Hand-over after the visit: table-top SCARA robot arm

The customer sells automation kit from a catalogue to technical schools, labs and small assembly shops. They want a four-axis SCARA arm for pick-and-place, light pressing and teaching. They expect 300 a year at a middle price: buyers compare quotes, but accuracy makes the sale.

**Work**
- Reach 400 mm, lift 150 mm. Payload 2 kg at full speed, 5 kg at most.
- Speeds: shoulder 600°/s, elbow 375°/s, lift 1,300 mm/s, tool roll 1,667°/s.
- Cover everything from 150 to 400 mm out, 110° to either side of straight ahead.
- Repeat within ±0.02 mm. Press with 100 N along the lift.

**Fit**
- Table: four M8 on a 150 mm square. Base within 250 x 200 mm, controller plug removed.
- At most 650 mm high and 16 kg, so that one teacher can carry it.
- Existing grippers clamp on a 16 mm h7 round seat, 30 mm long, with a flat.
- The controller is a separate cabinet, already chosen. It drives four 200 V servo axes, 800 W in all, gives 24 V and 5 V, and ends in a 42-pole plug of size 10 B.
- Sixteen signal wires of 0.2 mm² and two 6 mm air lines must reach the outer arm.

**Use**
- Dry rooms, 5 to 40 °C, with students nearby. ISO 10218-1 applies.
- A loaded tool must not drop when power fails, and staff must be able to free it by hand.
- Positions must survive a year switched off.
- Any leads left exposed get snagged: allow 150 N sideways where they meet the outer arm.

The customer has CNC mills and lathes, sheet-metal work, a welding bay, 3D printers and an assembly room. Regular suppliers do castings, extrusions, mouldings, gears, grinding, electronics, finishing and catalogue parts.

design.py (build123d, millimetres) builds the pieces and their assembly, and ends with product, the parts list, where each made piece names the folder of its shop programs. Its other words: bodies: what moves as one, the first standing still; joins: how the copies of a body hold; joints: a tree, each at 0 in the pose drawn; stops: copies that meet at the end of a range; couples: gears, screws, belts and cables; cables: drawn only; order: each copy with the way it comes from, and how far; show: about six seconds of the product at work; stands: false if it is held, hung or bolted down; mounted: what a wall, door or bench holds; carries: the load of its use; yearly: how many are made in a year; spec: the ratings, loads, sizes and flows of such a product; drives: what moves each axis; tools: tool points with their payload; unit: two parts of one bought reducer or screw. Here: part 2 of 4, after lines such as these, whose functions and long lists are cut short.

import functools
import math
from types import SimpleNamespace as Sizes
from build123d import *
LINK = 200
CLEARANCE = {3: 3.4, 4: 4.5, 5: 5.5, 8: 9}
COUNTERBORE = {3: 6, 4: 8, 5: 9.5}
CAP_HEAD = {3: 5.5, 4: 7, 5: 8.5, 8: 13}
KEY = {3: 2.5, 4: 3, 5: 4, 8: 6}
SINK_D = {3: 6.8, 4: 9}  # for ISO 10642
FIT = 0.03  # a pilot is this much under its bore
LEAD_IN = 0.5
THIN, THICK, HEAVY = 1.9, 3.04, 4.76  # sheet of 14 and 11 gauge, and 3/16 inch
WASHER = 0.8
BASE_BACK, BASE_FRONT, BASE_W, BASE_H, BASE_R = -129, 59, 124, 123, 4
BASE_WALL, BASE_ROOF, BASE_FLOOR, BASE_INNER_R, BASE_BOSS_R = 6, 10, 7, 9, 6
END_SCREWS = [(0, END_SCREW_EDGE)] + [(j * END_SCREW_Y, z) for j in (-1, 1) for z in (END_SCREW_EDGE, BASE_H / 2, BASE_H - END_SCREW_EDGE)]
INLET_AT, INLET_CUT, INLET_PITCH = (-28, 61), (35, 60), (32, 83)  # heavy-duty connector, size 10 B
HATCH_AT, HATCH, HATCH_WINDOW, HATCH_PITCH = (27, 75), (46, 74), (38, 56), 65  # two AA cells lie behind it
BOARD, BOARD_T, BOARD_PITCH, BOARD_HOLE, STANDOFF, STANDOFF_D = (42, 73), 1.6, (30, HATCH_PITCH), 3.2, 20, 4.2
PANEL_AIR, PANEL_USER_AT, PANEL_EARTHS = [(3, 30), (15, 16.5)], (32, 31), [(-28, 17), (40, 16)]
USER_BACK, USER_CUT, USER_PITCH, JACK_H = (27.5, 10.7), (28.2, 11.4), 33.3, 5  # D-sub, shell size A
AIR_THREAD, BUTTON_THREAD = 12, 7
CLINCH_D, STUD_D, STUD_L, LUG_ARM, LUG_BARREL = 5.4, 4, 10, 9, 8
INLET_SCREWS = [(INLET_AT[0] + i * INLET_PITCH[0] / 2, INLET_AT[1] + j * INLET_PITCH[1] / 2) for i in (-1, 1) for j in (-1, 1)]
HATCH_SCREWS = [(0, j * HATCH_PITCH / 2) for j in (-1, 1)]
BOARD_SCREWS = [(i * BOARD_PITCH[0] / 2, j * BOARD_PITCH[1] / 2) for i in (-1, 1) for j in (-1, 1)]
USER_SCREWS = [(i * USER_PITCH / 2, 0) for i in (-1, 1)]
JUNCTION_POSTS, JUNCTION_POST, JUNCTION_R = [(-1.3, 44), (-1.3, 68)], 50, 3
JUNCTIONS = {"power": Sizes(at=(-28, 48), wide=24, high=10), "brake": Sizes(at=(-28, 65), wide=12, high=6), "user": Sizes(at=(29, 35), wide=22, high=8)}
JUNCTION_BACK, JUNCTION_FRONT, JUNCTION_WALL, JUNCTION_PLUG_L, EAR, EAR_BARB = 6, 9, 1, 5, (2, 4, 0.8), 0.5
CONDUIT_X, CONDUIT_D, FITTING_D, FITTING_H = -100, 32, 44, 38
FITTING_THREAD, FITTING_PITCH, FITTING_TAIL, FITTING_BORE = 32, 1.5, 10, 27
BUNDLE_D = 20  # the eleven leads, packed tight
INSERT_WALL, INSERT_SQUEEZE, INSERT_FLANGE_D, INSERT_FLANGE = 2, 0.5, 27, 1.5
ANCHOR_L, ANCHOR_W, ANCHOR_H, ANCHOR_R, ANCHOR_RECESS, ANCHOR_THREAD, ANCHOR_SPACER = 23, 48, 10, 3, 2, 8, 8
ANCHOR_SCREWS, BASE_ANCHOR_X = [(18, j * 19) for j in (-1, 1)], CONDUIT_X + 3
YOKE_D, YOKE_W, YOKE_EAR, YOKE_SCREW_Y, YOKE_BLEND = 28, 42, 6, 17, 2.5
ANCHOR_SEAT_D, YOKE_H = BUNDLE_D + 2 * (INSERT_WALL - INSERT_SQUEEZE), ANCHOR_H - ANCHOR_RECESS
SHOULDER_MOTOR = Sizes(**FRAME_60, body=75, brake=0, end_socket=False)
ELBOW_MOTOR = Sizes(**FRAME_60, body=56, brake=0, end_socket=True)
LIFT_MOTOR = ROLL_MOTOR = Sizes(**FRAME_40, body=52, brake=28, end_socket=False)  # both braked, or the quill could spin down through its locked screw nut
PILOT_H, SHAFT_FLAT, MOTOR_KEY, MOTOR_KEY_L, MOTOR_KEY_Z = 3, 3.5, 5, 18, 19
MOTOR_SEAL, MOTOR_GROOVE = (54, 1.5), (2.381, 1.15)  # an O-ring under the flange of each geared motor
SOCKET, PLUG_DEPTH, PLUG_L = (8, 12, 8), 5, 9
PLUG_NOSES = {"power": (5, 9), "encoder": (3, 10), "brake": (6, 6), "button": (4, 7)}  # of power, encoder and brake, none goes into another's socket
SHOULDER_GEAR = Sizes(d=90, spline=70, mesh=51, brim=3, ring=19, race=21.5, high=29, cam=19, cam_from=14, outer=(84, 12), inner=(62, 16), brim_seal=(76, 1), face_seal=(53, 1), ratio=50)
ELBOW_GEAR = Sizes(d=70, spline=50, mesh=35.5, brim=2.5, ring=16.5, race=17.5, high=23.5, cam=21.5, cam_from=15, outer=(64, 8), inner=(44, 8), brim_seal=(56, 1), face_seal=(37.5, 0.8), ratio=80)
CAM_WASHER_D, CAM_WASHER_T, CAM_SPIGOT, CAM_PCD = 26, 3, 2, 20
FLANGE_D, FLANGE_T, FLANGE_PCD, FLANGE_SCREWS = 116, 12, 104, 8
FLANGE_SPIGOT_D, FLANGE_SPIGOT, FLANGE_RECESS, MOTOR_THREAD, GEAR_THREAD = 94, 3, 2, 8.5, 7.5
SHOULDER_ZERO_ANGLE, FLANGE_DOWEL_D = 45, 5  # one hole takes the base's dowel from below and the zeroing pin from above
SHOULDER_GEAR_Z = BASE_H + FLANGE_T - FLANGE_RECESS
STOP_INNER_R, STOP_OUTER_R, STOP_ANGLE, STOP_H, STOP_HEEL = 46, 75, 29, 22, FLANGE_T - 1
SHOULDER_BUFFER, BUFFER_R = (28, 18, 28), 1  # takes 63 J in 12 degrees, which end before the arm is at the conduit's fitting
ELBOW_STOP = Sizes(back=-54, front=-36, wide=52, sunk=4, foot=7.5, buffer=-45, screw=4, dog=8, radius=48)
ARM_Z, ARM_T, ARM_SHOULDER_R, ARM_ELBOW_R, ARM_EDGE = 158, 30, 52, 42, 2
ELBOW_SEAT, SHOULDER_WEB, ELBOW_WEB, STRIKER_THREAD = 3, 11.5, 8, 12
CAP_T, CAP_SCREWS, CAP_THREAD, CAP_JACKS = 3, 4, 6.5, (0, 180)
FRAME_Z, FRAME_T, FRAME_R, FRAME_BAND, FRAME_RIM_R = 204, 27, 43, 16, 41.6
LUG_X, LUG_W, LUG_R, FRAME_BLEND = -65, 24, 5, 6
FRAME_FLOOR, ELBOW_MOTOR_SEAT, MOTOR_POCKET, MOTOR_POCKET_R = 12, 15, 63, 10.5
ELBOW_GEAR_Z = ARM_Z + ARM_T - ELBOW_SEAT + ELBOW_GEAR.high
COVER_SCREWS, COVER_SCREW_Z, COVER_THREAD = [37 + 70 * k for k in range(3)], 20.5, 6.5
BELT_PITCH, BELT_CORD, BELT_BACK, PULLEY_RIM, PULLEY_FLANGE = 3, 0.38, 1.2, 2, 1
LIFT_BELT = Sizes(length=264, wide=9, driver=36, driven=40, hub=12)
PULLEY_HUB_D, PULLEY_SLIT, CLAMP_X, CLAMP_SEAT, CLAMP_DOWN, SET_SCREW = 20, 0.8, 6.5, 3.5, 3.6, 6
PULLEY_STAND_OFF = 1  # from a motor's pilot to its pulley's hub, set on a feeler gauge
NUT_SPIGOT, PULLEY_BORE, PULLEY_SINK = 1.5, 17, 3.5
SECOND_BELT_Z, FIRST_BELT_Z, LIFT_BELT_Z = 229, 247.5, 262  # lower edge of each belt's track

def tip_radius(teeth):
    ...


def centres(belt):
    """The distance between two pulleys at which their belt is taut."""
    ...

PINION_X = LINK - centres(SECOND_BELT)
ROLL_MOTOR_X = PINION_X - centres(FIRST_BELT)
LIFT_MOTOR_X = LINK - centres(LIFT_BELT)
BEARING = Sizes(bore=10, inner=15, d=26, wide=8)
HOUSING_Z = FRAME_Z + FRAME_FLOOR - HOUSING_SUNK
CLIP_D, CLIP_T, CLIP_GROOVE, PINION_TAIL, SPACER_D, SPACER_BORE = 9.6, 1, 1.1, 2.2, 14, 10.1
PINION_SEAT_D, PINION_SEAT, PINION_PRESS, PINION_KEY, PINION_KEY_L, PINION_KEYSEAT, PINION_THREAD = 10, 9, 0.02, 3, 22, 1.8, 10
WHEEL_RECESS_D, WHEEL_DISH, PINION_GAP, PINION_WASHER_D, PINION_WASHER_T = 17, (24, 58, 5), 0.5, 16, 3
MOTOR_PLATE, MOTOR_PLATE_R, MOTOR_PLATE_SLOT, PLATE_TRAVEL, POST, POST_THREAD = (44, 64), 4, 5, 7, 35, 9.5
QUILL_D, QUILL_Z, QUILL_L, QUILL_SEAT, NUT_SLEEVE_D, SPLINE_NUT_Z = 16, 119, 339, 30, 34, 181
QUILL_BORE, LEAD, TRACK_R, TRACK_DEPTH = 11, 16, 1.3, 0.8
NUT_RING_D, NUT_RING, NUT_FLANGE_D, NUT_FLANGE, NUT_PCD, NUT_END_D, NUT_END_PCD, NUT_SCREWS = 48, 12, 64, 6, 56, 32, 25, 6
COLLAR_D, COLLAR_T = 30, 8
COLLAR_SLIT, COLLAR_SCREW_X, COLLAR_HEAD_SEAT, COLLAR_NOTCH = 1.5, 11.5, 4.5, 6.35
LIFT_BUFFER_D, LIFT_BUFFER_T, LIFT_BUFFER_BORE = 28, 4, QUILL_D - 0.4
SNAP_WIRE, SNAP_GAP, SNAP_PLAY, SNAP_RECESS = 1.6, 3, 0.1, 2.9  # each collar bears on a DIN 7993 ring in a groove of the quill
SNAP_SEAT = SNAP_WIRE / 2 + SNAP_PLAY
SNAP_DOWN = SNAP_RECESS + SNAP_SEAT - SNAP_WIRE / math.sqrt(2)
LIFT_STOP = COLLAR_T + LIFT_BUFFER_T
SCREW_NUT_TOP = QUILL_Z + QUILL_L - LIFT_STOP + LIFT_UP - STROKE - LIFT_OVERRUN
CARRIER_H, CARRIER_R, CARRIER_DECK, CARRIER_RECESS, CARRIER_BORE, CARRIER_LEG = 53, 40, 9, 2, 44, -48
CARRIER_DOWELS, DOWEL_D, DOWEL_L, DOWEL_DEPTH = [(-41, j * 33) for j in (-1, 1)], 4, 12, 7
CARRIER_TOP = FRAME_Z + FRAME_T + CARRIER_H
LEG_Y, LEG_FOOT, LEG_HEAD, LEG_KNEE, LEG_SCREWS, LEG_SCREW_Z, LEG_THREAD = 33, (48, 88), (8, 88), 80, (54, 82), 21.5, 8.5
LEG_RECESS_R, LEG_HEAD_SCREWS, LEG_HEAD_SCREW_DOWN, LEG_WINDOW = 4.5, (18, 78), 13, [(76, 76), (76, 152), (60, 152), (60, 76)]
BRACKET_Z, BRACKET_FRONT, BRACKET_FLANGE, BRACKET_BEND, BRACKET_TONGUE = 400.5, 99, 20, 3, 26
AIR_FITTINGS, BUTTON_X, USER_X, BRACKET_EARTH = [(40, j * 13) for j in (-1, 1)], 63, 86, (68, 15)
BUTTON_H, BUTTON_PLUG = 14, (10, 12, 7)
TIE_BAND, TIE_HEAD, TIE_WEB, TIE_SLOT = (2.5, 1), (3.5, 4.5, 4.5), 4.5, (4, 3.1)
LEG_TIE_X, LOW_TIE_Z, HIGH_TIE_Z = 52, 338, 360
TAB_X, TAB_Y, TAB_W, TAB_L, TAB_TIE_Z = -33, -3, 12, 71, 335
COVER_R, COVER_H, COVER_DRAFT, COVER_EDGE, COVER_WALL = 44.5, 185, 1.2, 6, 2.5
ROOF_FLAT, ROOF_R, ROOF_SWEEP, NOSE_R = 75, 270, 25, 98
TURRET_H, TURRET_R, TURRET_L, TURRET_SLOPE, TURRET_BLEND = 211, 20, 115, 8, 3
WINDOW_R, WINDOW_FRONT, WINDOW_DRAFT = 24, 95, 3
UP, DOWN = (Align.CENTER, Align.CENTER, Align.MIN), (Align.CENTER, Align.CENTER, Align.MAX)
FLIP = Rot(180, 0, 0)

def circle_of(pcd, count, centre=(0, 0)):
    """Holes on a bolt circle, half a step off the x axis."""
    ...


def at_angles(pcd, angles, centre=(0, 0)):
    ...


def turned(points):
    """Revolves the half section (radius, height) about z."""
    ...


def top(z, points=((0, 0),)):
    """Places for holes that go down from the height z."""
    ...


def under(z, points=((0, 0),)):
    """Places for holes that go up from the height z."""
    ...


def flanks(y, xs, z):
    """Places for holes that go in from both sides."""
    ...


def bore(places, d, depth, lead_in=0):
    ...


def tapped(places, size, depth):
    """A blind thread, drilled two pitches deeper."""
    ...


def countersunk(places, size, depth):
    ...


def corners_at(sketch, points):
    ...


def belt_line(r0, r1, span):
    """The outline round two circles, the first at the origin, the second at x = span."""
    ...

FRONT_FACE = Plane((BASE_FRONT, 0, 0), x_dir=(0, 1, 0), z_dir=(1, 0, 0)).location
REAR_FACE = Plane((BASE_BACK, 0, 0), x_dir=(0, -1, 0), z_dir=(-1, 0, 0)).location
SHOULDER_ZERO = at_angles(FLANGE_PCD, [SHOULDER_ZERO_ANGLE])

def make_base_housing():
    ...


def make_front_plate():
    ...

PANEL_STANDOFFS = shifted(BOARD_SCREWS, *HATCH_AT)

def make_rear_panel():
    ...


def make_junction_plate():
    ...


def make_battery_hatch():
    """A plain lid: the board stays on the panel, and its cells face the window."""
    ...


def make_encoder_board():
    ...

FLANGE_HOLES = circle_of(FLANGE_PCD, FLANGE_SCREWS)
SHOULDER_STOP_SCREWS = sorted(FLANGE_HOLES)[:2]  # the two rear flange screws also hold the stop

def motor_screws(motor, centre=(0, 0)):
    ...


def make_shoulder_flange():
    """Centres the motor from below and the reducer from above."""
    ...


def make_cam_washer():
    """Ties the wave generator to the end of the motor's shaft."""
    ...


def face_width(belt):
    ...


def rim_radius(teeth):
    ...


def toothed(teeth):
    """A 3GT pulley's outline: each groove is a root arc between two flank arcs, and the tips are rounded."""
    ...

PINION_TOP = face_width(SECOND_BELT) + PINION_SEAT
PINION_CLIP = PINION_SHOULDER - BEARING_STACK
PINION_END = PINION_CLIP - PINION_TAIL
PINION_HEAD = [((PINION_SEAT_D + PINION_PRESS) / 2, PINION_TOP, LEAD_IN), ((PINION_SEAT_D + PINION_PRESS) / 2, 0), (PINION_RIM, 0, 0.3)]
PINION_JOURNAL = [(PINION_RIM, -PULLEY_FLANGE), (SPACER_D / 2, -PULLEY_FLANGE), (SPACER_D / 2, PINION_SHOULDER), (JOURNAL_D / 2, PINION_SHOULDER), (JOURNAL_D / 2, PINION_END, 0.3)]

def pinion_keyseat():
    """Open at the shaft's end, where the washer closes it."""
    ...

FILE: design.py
def make_pinion_shaft():
    """Its collar is the pinion's lower flange, and the shoulder of the upper bearing."""
    with BuildPart() as shaft:
        turned([(0, PINION_TOP), *PINION_HEAD, *PINION_JOURNAL, (0, PINION_END)])
        with BuildSketch(Plane.XY.offset(PINION_CLIP)):
            Circle(BEARING.bore)
            Circle(CLIP_D / 2, mode=Mode.SUBTRACT)
        extrude(amount=-CLIP_GROOVE, mode=Mode.SUBTRACT)
        extrude(pinion_keyseat(), PINION_KEY, mode=Mode.SUBTRACT)
        tapped(top(PINION_TOP), 4, PINION_THREAD)
    return shaft.part


PINION_WASHER_OUTSIDE = [(PINION_WASHER_D / 2, PINION_WASHER_T, 0.3), (PINION_WASHER_D / 2, 0, 0.3)]


def make_pinion_washer():
    with BuildPart() as washer:
        turned([(0, PINION_WASHER_T), *PINION_WASHER_OUTSIDE, (0, 0)])
        with Locations(*top(PINION_WASHER_T)):
            CounterSinkHole(CLEARANCE[4] / 2, SINK_D[4] / 2, counter_sink_angle=90)
    return washer.part


COLLAR_RIM = [(COLLAR_D / 2, 0, LEAD_IN), (COLLAR_D / 2, COLLAR_T, LEAD_IN)]
COLLAR_BORE = [(QUILL_D / 2 + SNAP_SEAT, 0), (QUILL_D / 2 + SNAP_SEAT, SNAP_RECESS), (QUILL_D / 2, SNAP_RECESS + SNAP_SEAT), (QUILL_D / 2, COLLAR_T, 0.3)]
COLLAR_SCREW = Pos(-COLLAR_SCREW_X, -COLLAR_HEAD_SEAT, COLLAR_T / 2) * Rot(90, 0, 0)


def make_stop_collar():
    """The recess in its outer face, at z = 0, shuts the snap ring in its groove."""
    with BuildPart() as collar:
        turned(COLLAR_RIM + COLLAR_BORE[::-1])
        with BuildSketch(Plane(COLLAR_SCREW)):
            with Locations((-COLLAR_T / 2, 0)):
                SlotCenterToCenter(COLLAR_T, COLLAR_NOTCH)
        extrude(amount=COLLAR_D, mode=Mode.SUBTRACT)
        bore([COLLAR_SCREW], CLEARANCE[3], COLLAR_HEAD_SEAT)
        bore([COLLAR_SCREW], 3, COLLAR_D)
        Box(COLLAR_D, COLLAR_SLIT, COLLAR_T, align=(Align.MAX, Align.CENTER, Align.MIN), mode=Mode.SUBTRACT)
    return collar.part


def make_lift_buffer():
    with BuildPart() as buffer:
        Cylinder(LIFT_BUFFER_D / 2, LIFT_BUFFER_T, align=UP)
        bore(top(LIFT_BUFFER_T), LIFT_BUFFER_BORE, LIFT_BUFFER_T)
    return buffer.part


LEG_Z = FRAME_Z + FRAME_BAND + 0.5
LEG_H = BRACKET_Z - THICK - BRACKET_BEND - LEG_Z
LEG_FOOT_HOLES = [(x, FRAME_Z + LEG_SCREW_Z - LEG_Z) for x in LEG_SCREWS]
LEG_HEAD_HOLES = [(x, BRACKET_Z - LEG_HEAD_SCREW_DOWN - LEG_Z) for x in LEG_HEAD_SCREWS]


def leg_outline():
    with BuildSketch() as outline:
        Polygon((LEG_FOOT[0], 0), (LEG_FOOT[1], 0), (LEG_HEAD[1], LEG_H), (LEG_HEAD[0], LEG_H), (LEG_HEAD[0], LEG_H - BRACKET_FLANGE), (LEG_FOOT[0], LEG_KNEE), align=None)
        Polygon(*LEG_WINDOW, align=None, mode=Mode.SUBTRACT)
        fillet(outline.vertices(), 3)
        with Locations(*[(LEG_TIE_X, z - LEG_Z + j * (TIE_WEB + TIE_SLOT[1]) / 2) for z in (LOW_TIE_Z, HIGH_TIE_Z) for j in (-1, 1)]):
            RectangleRounded(*TIE_SLOT, 0.5, mode=Mode.SUBTRACT)
        for size, points in ((4, LEG_FOOT_HOLES), (3, LEG_HEAD_HOLES)):
            with Locations(*points):
                Circle(CLEARANCE[size] / 2, mode=Mode.SUBTRACT)
    return outline.sketch


def make_bracket_leg():
    with BuildPart() as leg:
        extrude(leg_outline(), THICK)
    return leg.part


BRACKET_FLAT = LEG_Y - THICK - BRACKET_BEND
TAB_FLAT = TAB_X + THICK + BRACKET_BEND
BRACKET_USER_SCREWS = [(USER_X, x) for x, _ in USER_SCREWS]


def bracket_deck():
    """The top's flat middle, with its openings."""
    with BuildSketch() as deck:
        Circle(BRACKET_TONGUE)
        Rectangle(BRACKET_FRONT, 2 * BRACKET_TONGUE, align=(Align.MIN, Align.CENTER))
        with Locations((sum(LEG_HEAD) / 2, 0)):
            Rectangle(LEG_HEAD[1] - LEG_HEAD[0], 2 * BRACKET_FLAT)
        with Locations((0, TAB_Y)):
            Rectangle(-TAB_FLAT, TAB_W, align=(Align.MAX, Align.CENTER))
        fillet(corners_at(deck, [(BRACKET_FRONT, j * BRACKET_TONGUE) for j in (-1, 1)]), 3)
        for d, points in ((FITTING_THREAD, [(0, 0)]), (AIR_THREAD, AIR_FITTINGS), (BUTTON_THREAD, [(BUTTON_X, 0)])):
            with Locations(*points):
                Circle(d / 2 + 0.2, mode=Mode.SUBTRACT)
        with Locations((USER_X, 0)):
            RectangleRounded(*USER_CUT, 1.5, rotation=90, mode=Mode.SUBTRACT)
    return deck.sketch


def tab_outline():
    """The tab below its bend, with the neck for a tie; x runs down from the bend's end."""
    bend = BRACKET_BEND + THICK
    with BuildSketch() as tab:
        Rectangle(TAB_L - bend, TAB_W, align=(Align.MIN, Align.CENTER))
        fillet(tab.vertices().group_by(Axis.X)[-1], 2)
        with Locations(*[(BRACKET_Z - bend - TAB_TIE_Z, j * TAB_W / 2) for j in (-1, 1)]):
            RectangleRounded(TIE_SLOT[0], TAB_W - TIE_WEB, 0.5, mode=Mode.SUBTRACT)
    return tab.sketch


def make_bracket_top():
    """Its upper face is z = 0; it takes the conduit's load off the cover."""
    with BuildPart() as bracket:
        with BuildSketch(Plane.YZ.offset(LEG_HEAD[0])) as flanges:
            RectangleRounded(2 * LEG_Y, 4 * BRACKET_FLANGE, BRACKET_BEND + THICK, align=(Align.CENTER, Align.MAX))
            offset(amount=-THICK, mode=Mode.SUBTRACT)
            Rectangle(2 * LEG_Y, BRACKET_FLANGE, align=(Align.CENTER, Align.MAX), mode=Mode.INTERSECT)
            Rectangle(2 * BRACKET_FLAT, BRACKET_FLANGE, mode=Mode.SUBTRACT)
        extrude(amount=LEG_HEAD[1] - LEG_HEAD[0])
        extrude(bracket_deck(), -THICK)
        with BuildSketch(Plane.XZ.offset(-TAB_Y)):
            with Locations((TAB_FLAT, -BRACKET_BEND - THICK)):
                Circle(BRACKET_BEND + THICK)
                Circle(BRACKET_BEND, mode=Mode.SUBTRACT)
                Rectangle(TAB_L, TAB_L, align=(Align.MAX, Align.MIN), mode=Mode.INTERSECT)
        extrude(amount=TAB_W / 2, both=True)
        extrude(Pos(TAB_X, TAB_Y, -BRACKET_BEND - THICK) * Rot(Y=90) * tab_outline(), THICK, dir=(1, 0, 0))
        countersunk(top(0, ANCHOR_SCREWS), 3, THICK)
        bore(top(0, BRACKET_USER_SCREWS), 3, THICK)
        bore(top(0, [BRACKET_EARTH]), STUD_D, THICK)
        bore(flanks(LEG_Y, LEG_HEAD_SCREWS, -LEG_HEAD_SCREW_DOWN), 3, THICK)
    return bracket.part


YOKE_SCREWS = [Pos(0, j * YOKE_SCREW_Y, YOKE_H / 2) * Rot(Y=-90) for j in (-1, 1)]


def anchor_outline():
    with BuildSketch() as outline:
        Rectangle(ANCHOR_L, ANCHOR_W, align=(Align.MIN, Align.CENTER))
        fillet(outline.vertices().group_by(Axis.X)[-1], ANCHOR_R)
    return outline.sketch


def make_harness_anchor():
    """The clamp's fixed half; the recess in its top takes the insert's upper flange."""
    with BuildPart() as anchor:
        extrude(anchor_outline(), ANCHOR_H)
        bore(top(ANCHOR_H), ANCHOR_SEAT_D, ANCHOR_H)
        bore(top(ANCHOR_H), YOKE_D, ANCHOR_RECESS)
        bore(top(ANCHOR_H, ANCHOR_SCREWS), 3, ANCHOR_H)
        tapped(YOKE_SCREWS, 3, ANCHOR_THREAD)
    return anchor.part


def yoke_outline():
    with BuildSketch() as outline:
        Circle(YOKE_D / 2)
        Rectangle(2 * YOKE_EAR, YOKE_W)
        fillet([v for v in outline.vertices() if abs(v.Y) < YOKE_D / 2 and abs(v.X + YOKE_EAR) < 0.01], YOKE_BLEND)
        Rectangle(YOKE_D, YOKE_W, align=(Align.MAX, Align.CENTER), mode=Mode.INTERSECT)
    return outline.sketch


def make_harness_yoke():
    """The clamp's loose half; screwed home on the anchor, it squeezes the insert's wall by a quarter."""
    with BuildPart() as yoke:
        extrude(yoke_outline(), YOKE_H, dir=(0, 0, 1))
        bore(top(YOKE_H), ANCHOR_SEAT_D, YOKE_H)
        bore([at * FLIP for at in YOKE_SCREWS], CLEARANCE[3], YOKE_EAR)
    return yoke.part


@functools.cache
def cover_body(inset=0):
    """The cover as one solid, or with an inset the room inside it."""
    slope, sweep = math.tan(math.radians(TURRET_SLOPE)), math.radians(ROOF_SWEEP)
    roof, nose = (ROOF_FLAT, COVER_H - ROOF_R), (ROOF_FLAT + (ROOF_R - NOSE_R) * math.sin(sweep), COVER_H - ROOF_R + (ROOF_R - NOSE_R) * math.cos(sweep))
    with BuildPart() as body:
        with BuildSketch():
            with Locations((LINK / 2, 0)):
                SlotCenterToCenter(LINK, 2 * (COVER_R - inset))
        extrude(amount=COVER_H + 10, taper=COVER_DRAFT)
        with BuildSketch(Plane.XZ):
            with BuildLine():
                fall = CenterArc(roof, ROOF_R - inset, 90, -ROOF_SWEEP)
                turn = CenterArc(nose, NOSE_R - inset, 90 - ROOF_SWEEP, ROOF_SWEEP - 90)
                Polyline(turn @ 1, ((turn @ 1).X + 10, 0), (2 * LUG_X, 0), (2 * LUG_X, COVER_H - inset), fall @ 0)
            make_face()
        extrude(amount=2 * COVER_R, both=True, mode=Mode.INTERSECT)
        lean = lambda face: face.normal_at().Z
        brim = [e for face in body.faces() if lean(face) > 0.1 for e in face.edges() if any(e in wall.edges() for wall in body.faces() if 0 < lean(wall) < 0.1)]
        fillet(brim, COVER_EDGE - inset)
        with Locations((LINK, 0, TURRET_H)):
            Cone(TURRET_R - inset + TURRET_L * slope, TURRET_R - inset, TURRET_L, align=DOWN)
        fillet(body.edges(Select.NEW), TURRET_BLEND + inset)
        if not inset:
            fillet(body.edges().group_by(Axis.Z)[-1], 1.5)
    return body.part


@functools.cache
def cover_window():
    """The opening in the roof, round the bracket's fittings."""
    with BuildPart() as window:
        with BuildSketch(Plane.XY.offset(COVER_H - 2 * COVER_WALL)) as outline:
            Circle(WINDOW_R)
            Rectangle(WINDOW_FRONT, 2 * WINDOW_R, align=(Align.MIN, Align.CENTER))
            fillet(outline.vertices().group_by(Axis.X)[-1], 4)
        extrude(amount=4 * COVER_WALL, taper=-WINDOW_DRAFT)
    return window.part


@functools.cache
def cover_notch():
    """The gap in the skirt for the frame's lug."""
    half, high = LUG_W / 2 + 3, FRAME_T - FRAME_BAND + 0.5
    with BuildPart() as notch:
        with BuildSketch(Plane.YZ.offset(-COVER_R - 5)) as outline:
            Polygon((-half - 0.5, 0), (half + 0.5, 0), (half, high), (-half, high), align=None)
            fillet(outline.vertices().group_by(Axis.Y)[-1], 1)
        extrude(amount=COVER_R / 2)
    return notch.part


COVER_SCREW_Y = COVER_R - (COVER_SCREW_Z - FRAME_BAND) * math.tan(math.radians(COVER_DRAFT))


def make_forearm_cover():
    with BuildPart() as cover:
        add(cover_body())
        add([cover_body(COVER_WALL), cover_window(), cover_notch()], mode=Mode.SUBTRACT)
        bore(flanks(COVER_R, COVER_SCREWS, COVER_SCREW_Z - FRAME_BAND), CLEARANCE[3], 2 * COVER_WALL)
    return cover.part


# ---------------------------------------------------------------- bought units


def plug_key(wide, long):
    with BuildSketch() as nose:
        Rectangle(wide, long)
        chamfer(nose.vertices().group_by(Axis.X)[-1], 1.5)
    return nose.sketch


def socket(motor, lead):
    """A keyed socket whose mouth is at its place's origin."""
    place = getattr(motor_sockets(motor), lead)
    with Locations(place):
        Box(*SOCKET, align=DOWN)
    extrude(place * plug_key(*PLUG_NOSES[lead]), -PLUG_DEPTH, mode=Mode.SUBTRACT)


def motor_plug(lead):
    wide, long = PLUG_NOSES[lead]
    with BuildPart() as plug:
        Box(wide + 2, long + 2, PLUG_L, align=UP)
        extrude(plug_key(wide + FIT, long + FIT), -PLUG_DEPTH)
    return plug.part


def junction_socket(junction):
    """Its flange lies behind the plate, under z = 0; two ears spring out in front of it."""
    wide, high, (reach, ear_w, ear_t) = junction.wide / 2, junction.high, EAR
    with BuildPart() as housing:
        Box(junction.wide, high, JUNCTION_FRONT, align=UP)
        Box(junction.wide, high, JUNCTION_BACK, align=DOWN)
        Box(junction.wide + 4 * reach, high + 2, JUNCTION_WALL, align=DOWN)
        with BuildSketch(Plane.XZ):
            out, knee = wide + reach, JUNCTION_FRONT - ear_t
            Polygon((wide, knee), (out - ear_t, knee), (out - ear_t, 0.5), (out, 0.5), (out, THIN), (out + EAR_BARB, THIN), (out, THIN + 2), (out, JUNCTION_FRONT), (wide, JUNCTION_FRONT), align=None)
            mirror(about=Plane.YZ)
        extrude(amount=ear_w / 2, both=True)
        extrude(Pos(Z=JUNCTION_FRONT) * plug_key(junction.wide - 2 * JUNCTION_WALL, high - 2 * JUNCTION_WALL), -PLUG_DEPTH, mode=Mode.SUBTRACT)
    return housing.part


def junction_plug(junction):
    """Small enough to pass the conduit's hole in the base."""
    with BuildPart() as plug:
        Box(junction.wide, junction.high, JUNCTION_PLUG_L, align=UP)
        extrude(plug_key(junction.wide - 2 * JUNCTION_WALL + FIT, junction.high - 2 * JUNCTION_WALL + FIT), -PLUG_DEPTH)
    return plug.part


def motor_sockets(motor):
    """Power, encoder and brake sockets; a motor's flange is z = 0, its shaft points up."""
    side, end = -(motor.side + SOCKET[0]) / 2 + 0.2, -motor.body - motor.brake
    across = SOCKET[1] / 2
    encoder = Pos(0, 0, end - motor.cap - SOCKET[2] + 1) * FLIP if motor.end_socket else Pos(-motor.side / 2 - SOCKET[2] + 4, across if motor.brake else -across, end - motor.cap / 2) * Rot(Y=-90)
    return Sizes(power=Pos(side, across, motor.socket - motor.body) * FLIP, encoder=encoder, brake=Pos(side, -across, end + 16) * FLIP)


def motor_section(motor):
    """The case's outline, relieved at the corners for a key to reach the flange screws."""
    with BuildSketch() as section:
        Rectangle(motor.side, motor.side)
        for angle in (45, 135, 225, 315):
            with Locations(Rot(Z=angle) * Pos(motor.pcd / 2 + 10, 0)):
                SlotCenterToCenter(20, 8.5, mode=Mode.SUBTRACT)
    return section.sketch


def motor_housing(motor):
    with BuildPart() as housing:
        with BuildSketch():
            RectangleRounded(motor.side, motor.side, motor.corner)
        extrude(amount=-motor.plate)
        extrude(motor_section(motor), -motor.body)
        Cylinder((motor.pilot - FIT) / 2, PILOT_H, align=UP)
        chamfer(housing.edges().group_by(Axis.Z)[-1], LEAD_IN)
        bore(top(0, motor_screws(motor)), CLEARANCE[4], motor.plate)
        bore(top(-8), motor.side - 8, motor.body - 16)
        bore(top(PILOT_H), motor.shaft + 1.05, motor.body + PILOT_H)
        socket(motor, "power")
    return housing.part


def motor_stator(motor):
    outer, inner = motor.side / 2 - 4, motor.drum / 2 + 0.5
    with BuildPart() as stator:
        turned([(outer, -10, 3), (outer, 10 - motor.body, 3), (inner, 10 - motor.body), (inner, -10)])
    return stator.part


def motor_rotor(motor):
    shaft, journal, drum, end = (motor.shaft - FIT) / 2, motor.shaft / 2 + 0.5, motor.drum / 2, 8.05 - motor.body
    tail = -motor.body - motor.brake - motor.cap / 2
    with BuildPart() as rotor:
        turned([(0, motor.reach), (shaft, motor.reach, LEAD_IN), (shaft, PILOT_H), (journal, PILOT_H), (journal, -8.05), (drum, -8.05, 3), (drum, end, 3), (journal, end), (journal, -motor.body), (3, -motor.body), (3, tail), (0, tail)])
        if motor.shaft > 8:
            with BuildSketch(Plane.YZ.offset(motor.shaft / 2 - 3)):
                with Locations((0, MOTOR_KEY_Z)):
                    SlotOverall(MOTOR_KEY_L, MOTOR_KEY, rotation=90)
            extrude(amount=MOTOR_KEY, mode=Mode.SUBTRACT)
            bore(top(motor.reach), 4, 10)
        else:
            with Locations((SHAFT_FLAT, 0, motor.reach)):
                Box(motor.shaft, motor.shaft, motor.reach - PILOT_H - 1, align=(Align.MIN, Align.CENTER, Align.MAX), mode=Mode.SUBTRACT)
    return rotor.part


def motor_encoder(motor):
    start, radius = -motor.body - motor.brake, motor.side / 2 - (2 if motor.side > 40 else 1.5)
    with BuildPart() as encoder:
        turned([(radius, start), (radius, start - motor.cap, 2), (0, start - motor.cap), (0, start - motor.cap / 2 - 1), (motor.shaft, start - motor.cap / 2 - 1), (motor.shaft, start)])
        socket(motor, "encoder")
    return encoder.part


def motor_brake(motor):
    with BuildPart() as brake:
        extrude(Pos(Z=-motor.body) * motor_section(motor), -motor.brake)
        bore(top(-motor.body), motor.shaft + 2, motor.brake)
        socket(motor, "brake")
    return brake.part


CLAMP_SCREW = Pos(-CLAMP_X, -CLAMP_SEAT, CLAMP_DOWN) * Rot(90, 0, 0)
SET_SCREW_AT = Pos(SHAFT_FLAT + SET_SCREW, 0, CLAMP_DOWN) * Rot(Y=90)


def motor_pulley(belt):
    """With two flanges and a clamp hub, whose end, at z = 0, stands off the motor's pilot; a set screw bears on the shaft's flat."""
    start, high = belt.hub + PULLEY_FLANGE, face_width(belt)
    with BuildPart() as pulley:
        Cylinder(PULLEY_HUB_D / 2, belt.hub, align=UP)
        extrude(Pos(Z=start) * toothed(belt.driver), high)
        with Locations((0, 0, belt.hub), (0, 0, start + high)):
            Cylinder(rim_radius(belt.driver), PULLEY_FLANGE, align=UP)
        bore(under(0), ROLL_MOTOR.shaft, start + high + PULLEY_FLANGE, 0.3)
        Box(PULLEY_HUB_D, PULLEY_SLIT, belt.hub, align=(Align.MAX, Align.CENTER, Align.MIN), mode=Mode.SUBTRACT)
        with Locations((0, 0, belt.hub)):
            Box(PULLEY_HUB_D, PULLEY_HUB_D, PULLEY_SLIT, align=(Align.MAX, Align.CENTER, Align.MAX), mode=Mode.SUBTRACT)
        bore([CLAMP_SCREW * FLIP], COUNTERBORE[3], PULLEY_HUB_D)
        bore([CLAMP_SCREW], CLEARANCE[3], CLAMP_SEAT)
        bore([CLAMP_SCREW], 3, PULLEY_HUB_D)
        bore([SET_SCREW_AT * Pos(Z=1)], 3, SET_SCREW + 1)
    return pulley.part


def seal_groove(ring, z, way):
    """The corners of an O-ring's groove in a face at z, from the inside outward."""
    middle, cord = sum(ring) / 2, ring[1]
    return [(middle - 0.7 * cord, z), (middle - 0.7 * cord, z + way * 0.78 * cord), (middle + 0.7 * cord, z + way * 0.78 * cord), (middle + 0.7 * cord, z)]


def flexspline(gear):
    """A hat: the thin toothed sleeve on a brim."""
    rim, sleeve, outer = gear.brim_seal[0] / 2 - 1.5, gear.mesh / 2, (gear.d - FIT) / 2
    with BuildPart() as hat:
        turned([(rim, 0), *seal_groove(gear.brim_seal, 0, 1), (outer, 0, 0.3), (outer, gear.brim), (rim, gear.brim), (rim, gear.brim - 0.4), (sleeve, gear.brim - 0.4), (sleeve, gear.high - 0.5), (sleeve - 0.6, gear.high - 0.5), (sleeve - 0.6, gear.brim - 1), (rim, gear.brim - 1)])
        bore(top(gear.brim, circle_of(*gear.outer)), CLEARANCE[3], gear.brim)
    return hat.part


def raceway(gear, play):
    """The V between the crossed roller bearing's rings, from below."""
    radius, middle = gear.spline / 2 + play, gear.brim + 5
    return [(radius, middle - 3), (radius + 3, middle), (radius, middle + 3)]


def outer_ring(gear):
    inner, outer = gear.spline / 2 + 0.03, (gear.d - FIT) / 2
    with BuildPart() as ring:
        turned([(inner, gear.brim), *raceway(gear, 0.03), (inner, gear.ring - 3), (inner + 3, gear.ring - 3), (inner + 3, gear.ring), (outer, gear.ring, 0.3), (outer, gear.brim)])
        bore(top(gear.ring, circle_of(*gear.outer)), CLEARANCE[3], gear.ring)
    return ring.part


def lip_seal(gear):
    inner = gear.spline / 2
    with BuildPart() as seal:
        turned([(inner, gear.ring), (inner + 3.03, gear.ring), (inner + 3.03, gear.ring - 3), (inner + 2, gear.ring - 3), (inner + 2, gear.ring - 1), (inner + 0.8, gear.ring - 1), (inner, gear.ring - 2.5)])
    return seal.part


def inner_ring(gear):
    inner, outer = gear.mesh / 2 + 1, (gear.spline - FIT) / 2
    with BuildPart() as ring:
        turned([(inner, gear.brim + 0.2), (outer, gear.brim + 0.2), *raceway(gear, -FIT / 2), (outer, gear.race), (inner, gear.race)])
        bore(top(gear.race, circle_of(*gear.inner)), 3, 8)
    return ring.part


def circular_spline(gear):
    inner, outer = gear.mesh / 2 + 0.05, (gear.spline - FIT) / 2
    with BuildPart() as spline:
        turned([(outer, gear.high, 0.3), (outer, gear.race), (inner, gear.race), (inner, gear.high), *seal_groove(gear.face_seal, gear.high, -1)])
        bore(top(gear.high, circle_of(*gear.inner)), CLEARANCE[3], gear.high)
    return spline.part


def wave_generator(gear):
    """The cam with its thin ball bearing, on a keyed hub."""
    shaft, hub, rim, face = SHOULDER_MOTOR.shaft / 2, CAM_WASHER_D / 2 + 0.5, gear.mesh / 2 - 0.65, gear.high - 1
    with BuildPart() as cam:
        turned([(shaft, 1, LEAD_IN), (hub - 1, 1), (hub - 1, gear.cam_from), (hub + 2, gear.cam_from + 2), (hub + 2, face - 5.5), (rim, face - 5.5), (rim, face, LEAD_IN), (hub, face), (hub, gear.cam), (shaft, gear.cam)])
        Box(shaft + 2.3, MOTOR_KEY, gear.high, align=(Align.MIN, Align.CENTER, Align.MIN), mode=Mode.SUBTRACT)
        bore(top(gear.cam, circle_of(CAM_PCD, 3)), 3, 9)
    return cam.part


def make_quill():
    """A hollow shaft with a ball track, two ring grooves, and two spline grooves from end to end, so that its tip, at z = 0, enters the spline nut."""
    radius, start = QUILL_D / 2 + TRACK_R - TRACK_DEPTH, QUILL_SEAT + LIFT_STOP
    turns = math.ceil((QUILL_L - start) / LEAD)
    with BuildPart() as track:
        with BuildLine():
            helix = Helix(LEAD, LEAD, radius)
        with BuildSketch(Plane.XZ):
            with Locations((radius, 0)):
                Circle(TRACK_R)
        sweep(path=helix, is_frenet=True)
    with BuildPart() as quill:
        turned([(QUILL_D / 2, QUILL_L, LEAD_IN), (QUILL_D / 2, 0, LEAD_IN), (QUILL_BORE / 2, 0), (QUILL_BORE / 2, QUILL_L)])
        for k in range(turns):
            add(Pos(Z=start + k * LEAD) * Rot(Z=45) * track.part, mode=Mode.SUBTRACT)
        bore(top(QUILL_L, at_angles(2 * radius + 0.4, (135, 315))), 2 * TRACK_R, QUILL_L)
        with Locations((0, 0, QUILL_SEAT + SNAP_DOWN), (0, 0, QUILL_L - SNAP_DOWN)):
            Torus(QUILL_D / 2 + SNAP_PLAY, SNAP_SEAT, mode=Mode.SUBTRACT)
        with Locations((0, QUILL_D / 2 - 1, 10)):
            Box(QUILL_D, 2, 10, align=(Align.CENTER, Align.MIN, Align.MIN), mode=Mode.SUBTRACT)
    return quill.part


def make_snap_ring():
    with BuildPart() as wire:
        Torus(QUILL_D / 2, SNAP_WIRE / 2)
        Box(QUILL_D, SNAP_GAP, 2 * SNAP_WIRE, align=(Align.MIN, Align.CENTER, Align.CENTER), mode=Mode.SUBTRACT)
    return wire.part


NUT_RACE_R = 18


def make_nut_ring():
    """The outer ring of a nut's support bearing; its flange bears on z = 0."""
    inner, body, flange = NUT_RACE_R + 0.03, (NUT_RING_D - FIT) / 2, (NUT_FLANGE_D - FIT) / 2
    with BuildPart() as ring:
        turned([(inner, NUT_FLANGE), (flange, NUT_FLANGE, 0.3), (flange, 0, 0.3), (body, 0), (body, -NUT_RING, LEAD_IN), (inner, -NUT_RING), *nut_races(inner)])
        bore(top(NUT_FLANGE, circle_of(NUT_PCD, NUT_SCREWS)), CLEARANCE[4], NUT_FLANGE)
    return ring.part


def nut_races(radius):
    return [corner for z in (-8, 2) for corner in ((radius, z - 2), (radius + 2, z), (radius, z + 2))]


def ball_nut(start, end, tail_d):
    """In its ring's coordinates; the pulley goes on its upper end."""
    inner, head = QUILL_D / 2 + 0.025, (NUT_END_D - FIT) / 2
    with BuildPart() as nut:
        turned([(inner, start, LEAD_IN), (tail_d / 2, start, LEAD_IN), (tail_d / 2, -NUT_RING), (NUT_RACE_R, -NUT_RING), *nut_races(NUT_RACE_R), (NUT_RACE_R, NUT_FLANGE), (head, NUT_FLANGE), (head, end, 0.3), (inner, end, LEAD_IN)])
        bore(top(end, circle_of(NUT_END_PCD, NUT_SCREWS)), 3, 9)
    return nut.part


SPLINE_RING_Z = FRAME_Z + FRAME_FLOOR
SCREW_RING_Z = CARRIER_TOP - CARRIER_RECESS + NUT_FLANGE
SPLINE_NUT_END = SECOND_BELT_Z - SPLINE_RING_Z
SCREW_NUT_END = SCREW_RING_Z - (LIFT_BELT_Z + face_width(LIFT_BELT) - NUT_SPIGOT)


def make_spline_nut():
    return ball_nut(SPLINE_NUT_Z - SPLINE_RING_Z, SPLINE_NUT_END, NUT_SLEEVE_D)


def make_screw_nut():
    return ball_nut(SCREW_RING_Z - SCREW_NUT_TOP, SCREW_NUT_END, NUT_END_D)


def timing_belt(belt):
    """The driver is at the origin. Its back lies on the tips of both pulleys, and its teeth are left off"""
    small, large = tip_radius(belt.driver), tip_radius(belt.driven)
    with BuildPart() as band:
        extrude(belt_line(small + BELT_BACK, large + BELT_BACK, centres(belt)), belt.wide)
        extrude(belt_line(small, large, centres(belt)), belt.wide, mode=Mode.SUBTRACT)
    return band.part


def hexagon(across):
    with BuildSketch() as outline:
        RegularPolygon(across / 2, 6, major_radius=False)
    return outline.sketch


def make_conduit_fitting():
    """M32 x 1.5, with a swivel for the corrugated conduit."""
    outer, thread, bore_r, seat = FITTING_D / 2, FITTING_THREAD / 2, FITTING_BORE / 2, CONDUIT_D / 2 + 0.25
    with BuildPart() as fitting:
        turned([(thread, -FITTING_TAIL, 1), (thread, 0), (outer - 3.5, 0), (outer - 3.5, 9), (outer, 9, 1.5), (outer, 27, 0.5), (outer - 1, 27), (outer - 1, 29), (outer, 29, 0.5), (outer, FITTING_H, 1), (seat + 3, FITTING_H), (seat + 0.5, 22), (seat, 12), (bore_r, 12), (bore_r, -FITTING_TAIL, 1)])
        extrude(hexagon(38), 7)
        bore(top(7), FITTING_BORE, 7)
    return fitting.part


def make_cable_insert():
    """Wraps the bundle; a flange on each side of the clamp keeps it from creeping out. Its slit is left off"""
    inner, outer, flange = BUNDLE_D / 2, BUNDLE_D / 2 + INSERT_WALL, INSERT_FLANGE_D / 2
    low, high = -INSERT_FLANGE, YOKE_H + INSERT_FLANGE
    with BuildPart() as insert:
        turned([(inner, low, LEAD_IN), (flange, low), (flange, 0), (outer, 0), (outer, YOKE_H), (flange, YOKE_H), (flange, high), (inner, high, LEAD_IN)])
    return insert.part

def cable_tie(d):
    """Drawn tight round a lead that runs along z, and round the web of sheet that lies behind y = 0; the tail is cut off."""
    wide, thick = TIE_BAND
    with BuildSketch() as loop:
        with BuildLine():
            Polyline((-d / 2, d / 2), (-TIE_WEB / 2, -THICK), (TIE_WEB / 2, -THICK), (d / 2, d / 2))
            ThreePointArc((d / 2, d / 2), (0, d), (-d / 2, d / 2))
        make_face()
    with BuildPart() as tie:
        with BuildSketch():
            offset(loop.sketch, thick)
            add(loop.sketch, mode=Mode.SUBTRACT)
        extrude(amount=wide / 2, both=True)
        with Locations((d / 2, d / 2 - 2 * thick)):
            Box(*TIE_HEAD, align=(Align.MIN, Align.MIN, Align.CENTER))
    return tie.part


def lock_nut(across, thread, high):
    with BuildPart() as nut:
        extrude(hexagon(across), high)
        bore(top(high), thread, high)
    return nut.part


def make_clinch_nut():
    with BuildPart() as nut:
        turned([(2, 2), (3.95, 2), (3.95, 0), (CLINCH_D / 2, 0), (CLINCH_D / 2, -0.9), (2, -0.9)])
    return nut.part


def make_clinch_stud():
    with BuildPart() as stud:
        turned([(0, 0), (STUD_D / 2, 0), (STUD_D / 2, STUD_L, 0.45), (0, STUD_L)])
    return stud.part


def make_earth_lug():
    with BuildPart() as lug:
        extrude(belt_line(4, 2, LUG_ARM), WASHER)
        with Locations((LUG_ARM, 0)):
            Cylinder(2, LUG_BARREL, align=UP)
        bore(top(WASHER), STUD_D + 0.3, WASHER)
    return lug.part


def make_earth_nut():
    with BuildPart() as nut:
        extrude(hexagon(7), 3.2)
        turned([(0, 3.2), (3.3, 3.2), (2.8, 5), (0, 5)])
        bore(top(5), STUD_D, 5)
    return nut.part


def make_jack_screw():
    """Holds the user socket, and takes the screw of the plug's hood."""
    with BuildPart() as screw:
        extrude(hexagon(4.75), JACK_H)
        Cylinder(1.5, 4, align=DOWN)
        bore(top(JACK_H), 2.85, JACK_H - 1)
    return screw.part


def make_air_fitting():
    """Bulkhead push-in union for 6 mm tube."""
    with BuildPart() as union:
        turned([(AIR_THREAD / 2, -14, 0.5), (AIR_THREAD / 2, 0), (5.5, 0), (5.5, 15), (4, 15), (4, 16.5), (5.5, 16.5), (5.5, 18, 0.4), (0, 18), (0, -14)])
        extrude(hexagon(14), 4)
        bore(top(18), 6.1, 32)
    return union.part


def make_user_socket():
    """D-sub of shell size A with 26 contacts; its flange lies on z = 0."""
    with BuildPart() as user:
        with BuildSketch():
            RectangleRounded(39.2, 12.5, 1)
            with Locations(*USER_SCREWS):
                Circle(1.6, mode=Mode.SUBTRACT)
        extrude(amount=1)
        with BuildSketch() as shell:
            Trapezoid(25.4, 8, 80)
            fillet(shell.vertices(), 2)
        extrude(amount=6.5)
        with BuildSketch():
            RectangleRounded(*USER_BACK, 2.5)
        extrude(amount=-6)
        bore(top(6.5, [(2.3 * (i - (n - 1) / 2), y) for y, n in ((-2, 9), (0, 9), (2, 8)) for i in range(n)]), 1, 5)
    return user.part


def make_brake_button():
    with BuildPart() as button:
        turned([(0, 8), (2, 8), (2, 3), (BUTTON_THREAD / 2, 3), (BUTTON_THREAD / 2, -THICK), (4.75, -THICK), (4.75, -BUTTON_H), (0, -BUTTON_H)])
        extrude(Pos(Z=-BUTTON_H) * plug_key(*PLUG_NOSES["button"]), PLUG_DEPTH, mode=Mode.SUBTRACT)
    return button.part


def make_button_plug():
    """The three brake leads are crimped in it, and leave at its sides."""
    with BuildPart() as plug:
        Box(*BUTTON_PLUG, align=DOWN)
        extrude(plug_key(*[size + FIT for size in PLUG_NOSES["button"]]), PLUG_DEPTH)
    return plug.part


def make_inlet():
    """Bulkhead housing of size 10 B with a 42-pole insert, keyed by one cut corner."""
    with BuildPart() as inlet:
        with BuildSketch():
            RectangleRounded(43, 93, 5)
            with GridLocations(*INLET_PITCH, 2, 2):
                Circle(CLEARANCE[4] / 2, mode=Mode.SUBTRACT)
        extrude(amount=4)
        with BuildSketch():
            RectangleRounded(43, 73, 5)
        extrude(amount=24)
        with Locations(Pos(Z=14) * Rot(X=90)):
            Cylinder(3, 83)
        with BuildSketch(Plane.XY.offset(24)) as mouth:
            Rectangle(INLET_CUT[0], INLET_CUT[1] + 4)
            chamfer(mouth.vertices()[0], 4)
        extrude(amount=-12, mode=Mode.SUBTRACT)
        Box(INLET_CUT[0] - 2, INLET_CUT[1] - 3, 12, align=DOWN)
        with Locations((0, 0, 12)):
            with GridLocations(4.5, 7, 6, 7):
                Box(1.4, 1.4, 9, align=UP)
    return inlet.part


def cap_screw(size, length):
    with BuildPart() as screw:
        turned([(0, size), (CAP_HEAD[size] / 2, size, 0.1 * size), (CAP_HEAD[size] / 2, 0), (size / 2, 0), (size / 2, -length, 0.12 * size), (0, -length)])
        extrude(Pos(Z=size) * hexagon(KEY[size]), -0.55 * size, mode=Mode.SUBTRACT)
    return screw.part


def button_screw(size, length):
    radius, high = 0.95 * size, 0.55 * size
    with BuildPart() as screw:
        with BuildSketch(Plane.XZ):
            with BuildLine():
                dome = RadiusArc((0.42 * size, high), (radius, 0.15 * high), 1.1 * size)
                Polyline(dome @ 1, (radius, 0), (size / 2, 0), (size / 2, 0.12 * size - length), (0.38 * size, -length), (0, -length), (0, high), dome @ 0)
            make_face()
        revolve(axis=Axis.Z)
        extrude(Pos(Z=high) * hexagon(KEY[size] - 0.5), -0.6 * high, mode=Mode.SUBTRACT)
    return screw.part


def countersunk_screw(size, length):
    with BuildPart() as screw:
        turned([(0, 0), (1.12 * size, 0), (size / 2, -0.62 * size), (size / 2, -length, 0.1 * size), (0, -length)])
        extrude(hexagon(KEY[size] - 0.5), -0.44 * size, mode=Mode.SUBTRACT)
    return screw.part


def set_screw(length):
    with BuildPart() as screw:
        turned([(0, 0), (1.5, 0), (1.5, -length, 0.36), (0, -length)])
        extrude(hexagon(1.5), -1.5, mode=Mode.SUBTRACT)
    return screw.part


def ring(inner, outer, high):
    with BuildPart() as part:
        Cylinder(outer / 2, high, align=UP)
        bore(top(high), inner, high)
    return part.part


def o_ring(inner, cord):
    with BuildPart() as seal:
        Torus((inner + cord) / 2, cord / 2)
    return seal.part


def parallel_key(side, length):
    with BuildPart() as key:
        with BuildSketch(Plane.YZ):
            SlotOverall(length, side, rotation=90)
        extrude(amount=side)
    return key.part


def dowel(d, length=DOWEL_L):
    with BuildPart() as pin:
        turned([(0, 0), (d / 2, 0, 0.1 * d), (d / 2, length, 0.1 * d), (0, length)])
    return pin.part


def make_clip():
    """Circlip DIN 471."""
    with BuildPart() as clip:
        with BuildSketch():
            Circle(CLIP_D / 2 + 1.8)
            with Locations(*at_angles(CLIP_D + 3.3, (-20, 20))):
                Circle(1.6)
                Circle(0.75, mode=Mode.SUBTRACT)
            Circle(CLIP_D / 2, mode=Mode.SUBTRACT)
            Rectangle(CLIP_D, 1.6, align=(Align.MIN, Align.CENTER), mode=Mode.SUBTRACT)
        extrude(amount=CLIP_T)
    return clip.part


def make_post():
    with BuildPart() as post:
        extrude(hexagon(8), POST)
        Cylinder(2, 8, align=DOWN)
        bore(top(POST), 4, 10)
    return post.part


def make_junction_post():
    with BuildPart() as post:
        extrude(hexagon(8), JUNCTION_POST)
        bore(top(JUNCTION_POST) + under(0), 4, 10)
    return post.part


# ---------------------------------------------------------------- places

FLANGE_AT, ARM_AT, FRAME_AT = Pos(0, 0, BASE_H), Pos(0, 0, ARM_Z), Pos(LINK, 0, FRAME_Z)
SHOULDER_GEAR_AT, ELBOW_GEAR_AT = Pos(0, 0, SHOULDER_GEAR_Z), Pos(LINK, 0, ELBOW_GEAR_Z) * FLIP
SHOULDER_MOTOR_AT, ELBOW_MOTOR_AT = Pos(0, 0, BASE_H - FLANGE_SPIGOT), Pos(LINK, 0, FRAME_Z + ELBOW_MOTOR_SEAT) * FLIP
SHOULDER_CAP_AT, ELBOW_CAP_AT = Pos(0, 0, ARM_Z + ARM_T - CAP_T), Pos(LINK, 0, ARM_Z + CAP_T) * FLIP
SHOULDER_STOP_AT, ELBOW_STOP_AT = Pos(0, 0, BASE_H + FLANGE_T), Pos(LINK, 0, ARM_Z + ARM_T - ELBOW_STOP.sunk)
ROLL_PLATE_AT, LIFT_PLATE_AT = Pos(LINK + ROLL_MOTOR_X, 0, FRAME_Z + FRAME_T + POST + HEAVY) * FLIP, Pos(LINK + LIFT_MOTOR_X, 0, CARRIER_TOP + HEAVY) * FLIP
ROLL_PULLEY_AT, LIFT_PULLEY_AT = (at * Pos(Z=PILOT_H + PULLEY_STAND_OFF) for at in (ROLL_PLATE_AT, LIFT_PLATE_AT))
HOUSING_AT, PINION_AT, WHEEL_AT = (Pos(LINK + PINION_X, 0, z) for z in (HOUSING_Z, SECOND_BELT_Z, FIRST_BELT_Z))
SPLINE_AT, SCREW_AT, CARRIER_AT = Pos(2 * LINK, 0, SPLINE_RING_Z), Pos(2 * LINK, 0, SCREW_RING_Z) * FLIP, Pos(2 * LINK, 0, FRAME_Z + FRAME_T)
SPLINE_PULLEY_AT, SCREW_PULLEY_AT = Pos(2 * LINK, 0, SECOND_BELT_Z), Pos(2 * LINK, 0, LIFT_BELT_Z)
BRACKET_AT, PANEL_AT = Pos(LINK, 0, BRACKET_Z), REAR_FACE * Pos(Z=THICK)
BUTTON_AT = BRACKET_AT * Pos(BUTTON_X, 0)
ANCHORS_AT = [Pos(BASE_ANCHOR_X, 0, BASE_H - BASE_ROOF - ANCHOR_H), BRACKET_AT * Pos(Z=-THICK - ANCHOR_SPACER - ANCHOR_H)]
# A tie's y points from the sheet to its lead, and its z the way the lead runs
TIES_AT = {
    "elbow power": Pos(LINK + TAB_X + THICK, TAB_Y, TAB_TIE_Z) * Rot(Z=-90) * Rot(Y=180),
    "lift power": Pos(LINK + LEG_TIE_X, LEG_Y, HIGH_TIE_Z) * Rot(X=180) * Rot(Y=90),
    "lift encoder": Pos(LINK + LEG_TIE_X, -LEG_Y, HIGH_TIE_Z) * Rot(Y=90),
    "user": Pos(LINK + LEG_TIE_X, -LEG_Y, LOW_TIE_Z) * Rot(Y=90),
}
HATCH_PLACE = PANEL_AT * Pos(*HATCH_AT)
BOARD_AT = HATCH_PLACE * Pos(Z=-STANDOFF) * Rot(Y=180)
JUNCTION_AT = REAR_FACE * Pos(Z=-JUNCTION_POST - THIN)
JUNCTION_SOCKETS_AT = {lead: JUNCTION_AT * Pos(*junction.at, THIN) * FLIP for lead, junction in JUNCTIONS.items()}
JUNCTION_PLUGS_AT = {lead: at * Pos(Z=JUNCTION_FRONT) for lead, at in JUNCTION_SOCKETS_AT.items()}
EARTHS_AT = [*[REAR_FACE * Pos(*at) * Rot(Y=180) for at in PANEL_EARTHS], BRACKET_AT * Pos(*BRACKET_EARTH, -THICK) * Rot(Y=180)]
COLLARS_AT = [Pos(2 * LINK, 0, QUILL_Z + QUILL_SEAT), Pos(2 * LINK, 0, QUILL_Z + QUILL_L) * Rot(Z=90) * FLIP]
USER_SOCKETS_AT = [PANEL_AT * Pos(*PANEL_USER_AT), BRACKET_AT * Pos(USER_X, 0) * Rot(Z=90)]
AIR_AT = [PANEL_AT * Pos(*at) for at in PANEL_AIR] + [BRACKET_AT * Pos(*at) for at in AIR_FITTINGS]
MOTORS = {"Shoulder": (SHOULDER_MOTOR, SHOULDER_MOTOR_AT), "Elbow": (ELBOW_MOTOR, ELBOW_MOTOR_AT), "Lift": (LIFT_MOTOR, LIFT_PLATE_AT), "Roll": (ROLL_MOTOR, ROLL_PLATE_AT)}
PLUGS_AT = {(axis, lead): at * getattr(motor_sockets(motor), lead) for axis, (motor, at) in MOTORS.items() for lead in ("power", "encoder", "brake") if motor.brake or lead != "brake"}
CAM_WASHERS_AT = [SHOULDER_GEAR_AT * Pos(Z=SHOULDER_GEAR.cam), ELBOW_GEAR_AT * Pos(Z=ELBOW_GEAR.cam)]


def on(base, places, piece):
    return [base * place * piece for place in places]


def on_each(bases, places, piece):
    return [base * place * piece for base in bases for place in places]


def shoulder_buffer_places():
    middle, high = STOP_INNER_R + SHOULDER_BUFFER[0] / 2, STOP_H - SHOULDER_BUFFER[1] / 2
    return [Rot(Z=-j * STOP_ANGLE) * Pos(-middle, 0, high) * Rot(X=-90 * j) for j in (-1, 1)]


def plug_places(lead):
    return [at for (_, kind), at in PLUGS_AT.items() if kind == lead]


def seal_at(z, seal, way):
    return Pos(Z=z + way * 0.39 * seal[1])


if __name__ == "__main__":
    washer, plates = ring(4.3, 9, WASHER), [ROLL_PLATE_AT, LIFT_PLATE_AT]
    assembly = Compound(children=[
        Location() * make_base_housing(),  # Base housing-1
        FRONT_FACE * make_front_plate(),  # Front plate-1
        *on(FRONT_FACE, top(THIN, END_SCREWS), button_screw(4, 8)),  # Front plate screw
        REAR_FACE * make_rear_panel(),  # Rear panel-1
        *on(PANEL_AT, top(0, END_SCREWS), button_screw(4, 10)),  # Rear panel screw
        PANEL_AT * Pos(*INLET_AT) * make_inlet(),  # Controller inlet-1
        *on(PANEL_AT, top(4, INLET_SCREWS), cap_screw(4, 10)),  # Inlet screw
        *on(REAR_FACE, under(0, INLET_SCREWS), make_clinch_nut()),  # Inlet nut
        *on_each(EARTHS_AT, top(-THICK), make_clinch_stud()),  # Earth stud
        *on(Location(), EARTHS_AT, make_earth_lug()),  # Earth lug
        *on_each(EARTHS_AT, top(WASHER), make_earth_nut()),  # Earth nut
        HATCH_PLACE * make_battery_hatch(),  # Battery hatch-1
        *on(HATCH_PLACE, top(THIN, HATCH_SCREWS), button_screw(3, 5)),  # Hatch screw
        *on(PANEL_AT, under(0, PANEL_STANDOFFS), ring(3, STANDOFF_D, STANDOFF)),  # Board standoff
        BOARD_AT * make_encoder_board(),  # Encoder board-1
        *on(BOARD_AT, top(BOARD_T, BOARD_SCREWS), button_screw(3, 6)),  # Board screw
        *on(REAR_FACE, under(0, JUNCTION_POSTS), make_junction_post()),  # Junction post
        JUNCTION_AT * make_junction_plate(),  # Junction plate-1
        *[place * button_screw(4, 10) for place in [PANEL_AT * at for at in top(0, JUNCTION_POSTS)] + [JUNCTION_AT * at for at in under(0, JUNCTION_POSTS)]],  # Junction screw
        JUNCTION_SOCKETS_AT["power"] * junction_socket(JUNCTIONS["power"]),  # Harness power socket-1
        JUNCTION_SOCKETS_AT["brake"] * junction_socket(JUNCTIONS["brake"]),  # Harness brake socket-1
        JUNCTION_SOCKETS_AT["user"] * junction_socket(JUNCTIONS["user"]),  # Harness user socket-1
        JUNCTION_PLUGS_AT["power"] * junction_plug(JUNCTIONS["power"]),  # Harness power plug-1
        JUNCTION_PLUGS_AT["brake"] * junction_plug(JUNCTIONS["brake"]),  # Harness brake plug-1
        JUNCTION_PLUGS_AT["user"] * junction_plug(JUNCTIONS["user"]),  # Harness user plug-1
        *on(Location(), USER_SOCKETS_AT, make_user_socket()),  # User socket
        *on_each(USER_SOCKETS_AT, top(1, USER_SCREWS), make_jack_screw()),  # Jack screw
        *on(Location(), AIR_AT, make_air_fitting()),  # Air fitting
        *on_each(AIR_AT, under(-THICK), lock_nut(14, AIR_THREAD, 4)),  # Air fitting nut
        *on(Location(), [Pos(CONDUIT_X, 0, BASE_H), BRACKET_AT], make_conduit_fitting()),  # Conduit fitting
        BRACKET_AT * Pos(Z=-THICK) * FLIP * lock_nut(38, FITTING_THREAD, 6),  # Conduit nut-1
        *on(Location(), ANCHORS_AT, make_harness_anchor()),  # Harness anchor
        *on_each([Pos(BASE_ANCHOR_X, 0, BASE_H), BRACKET_AT], top(-0.04, ANCHOR_SCREWS), countersunk_screw(3, 20)),  # Anchor screw
        *on(ANCHORS_AT[1], top(ANCHOR_H, ANCHOR_SCREWS), ring(3.2, 6, ANCHOR_SPACER)),  # Anchor spacer
        *on(Location(), ANCHORS_AT, make_cable_insert()),  # Cable insert
        *on(Location(), ANCHORS_AT, make_harness_yoke()),  # Harness yoke
        *on_each(ANCHORS_AT, [at * Pos(Z=YOKE_EAR) for at in YOKE_SCREWS], cap_screw(3, 12)),  # Yoke screw

        FLANGE_AT * make_shoulder_flange(),  # Shoulder flange-1
        *on(FLANGE_AT, top(-DOWEL_L / 2, SHOULDER_ZERO), dowel(FLANGE_DOWEL_D)),  # Flange dowel
        *on(FLANGE_AT, top(FLANGE_T, [at for at in FLANGE_HOLES if at not in SHOULDER_STOP_SCREWS]), cap_screw(5, 20)),  # Flange screw
        SHOULDER_MOTOR_AT * Pos(Z=MOTOR_GROOVE[1] / 2) * o_ring(*MOTOR_SEAL),  # Shoulder motor O-ring-1
        SHOULDER_MOTOR_AT * motor_housing(SHOULDER_MOTOR),  # Shoulder motor housing-1
        SHOULDER_MOTOR_AT * motor_stator(SHOULDER_MOTOR),  # Shoulder motor stator-1
        SHOULDER_MOTOR_AT * motor_rotor(SHOULDER_MOTOR),  # Shoulder motor rotor-1
        SHOULDER_MOTOR_AT * motor_encoder(SHOULDER_MOTOR),  # Shoulder motor encoder-1
        *on(SHOULDER_MOTOR_AT, under(-SHOULDER_MOTOR.plate, motor_screws(SHOULDER_MOTOR)), cap_screw(4, 14)),  # Shoulder motor screw
        SHOULDER_GEAR_AT * flexspline(SHOULDER_GEAR),  # Shoulder flexspline-1
        SHOULDER_GEAR_AT * outer_ring(SHOULDER_GEAR),  # Shoulder bearing outer ring-1
        SHOULDER_GEAR_AT * lip_seal(SHOULDER_GEAR),  # Shoulder lip seal-1
        SHOULDER_GEAR_AT * inner_ring(SHOULDER_GEAR),  # Shoulder bearing inner ring-1
        SHOULDER_GEAR_AT * circular_spline(SHOULDER_GEAR),  # Shoulder circular spline-1
        SHOULDER_GEAR_AT * wave_generator(SHOULDER_GEAR),  # Shoulder wave generator-1
        SHOULDER_GEAR_AT * seal_at(0, SHOULDER_GEAR.brim_seal, 1) * o_ring(*SHOULDER_GEAR.brim_seal),  # Shoulder brim O-ring-1
        SHOULDER_GEAR_AT * seal_at(SHOULDER_GEAR.high, SHOULDER_GEAR.face_seal, -1) * o_ring(*SHOULDER_GEAR.face_seal),  # Shoulder spline O-ring-1
        *on(SHOULDER_GEAR_AT, top(SHOULDER_GEAR.ring, circle_of(*SHOULDER_GEAR.outer)), cap_screw(3, 25)),  # Shoulder reducer screw
        *on(SHOULDER_GEAR_AT, top(SHOULDER_GEAR.high + SHOULDER_WEB, circle_of(*SHOULDER_GEAR.inner)), cap_screw(3, 25)),  # Shoulder output screw
        *on_each([SHOULDER_MOTOR_AT, ELBOW_MOTOR_AT], [Pos(SHOULDER_MOTOR.shaft / 2 - 3, 0, MOTOR_KEY_Z)], parallel_key(MOTOR_KEY, MOTOR_KEY_L)),  # Motor key
        *on(Location(), CAM_WASHERS_AT, make_cam_washer()),  # Cam washer
        *on_each(CAM_WASHERS_AT, top(CAM_WASHER_T, circle_of(CAM_PCD, 3)), cap_screw(3, 10)),  # Cam screw
        *on_each(CAM_WASHERS_AT, top(CAM_WASHER_T), cap_screw(4, 12)),  # Shaft end screw
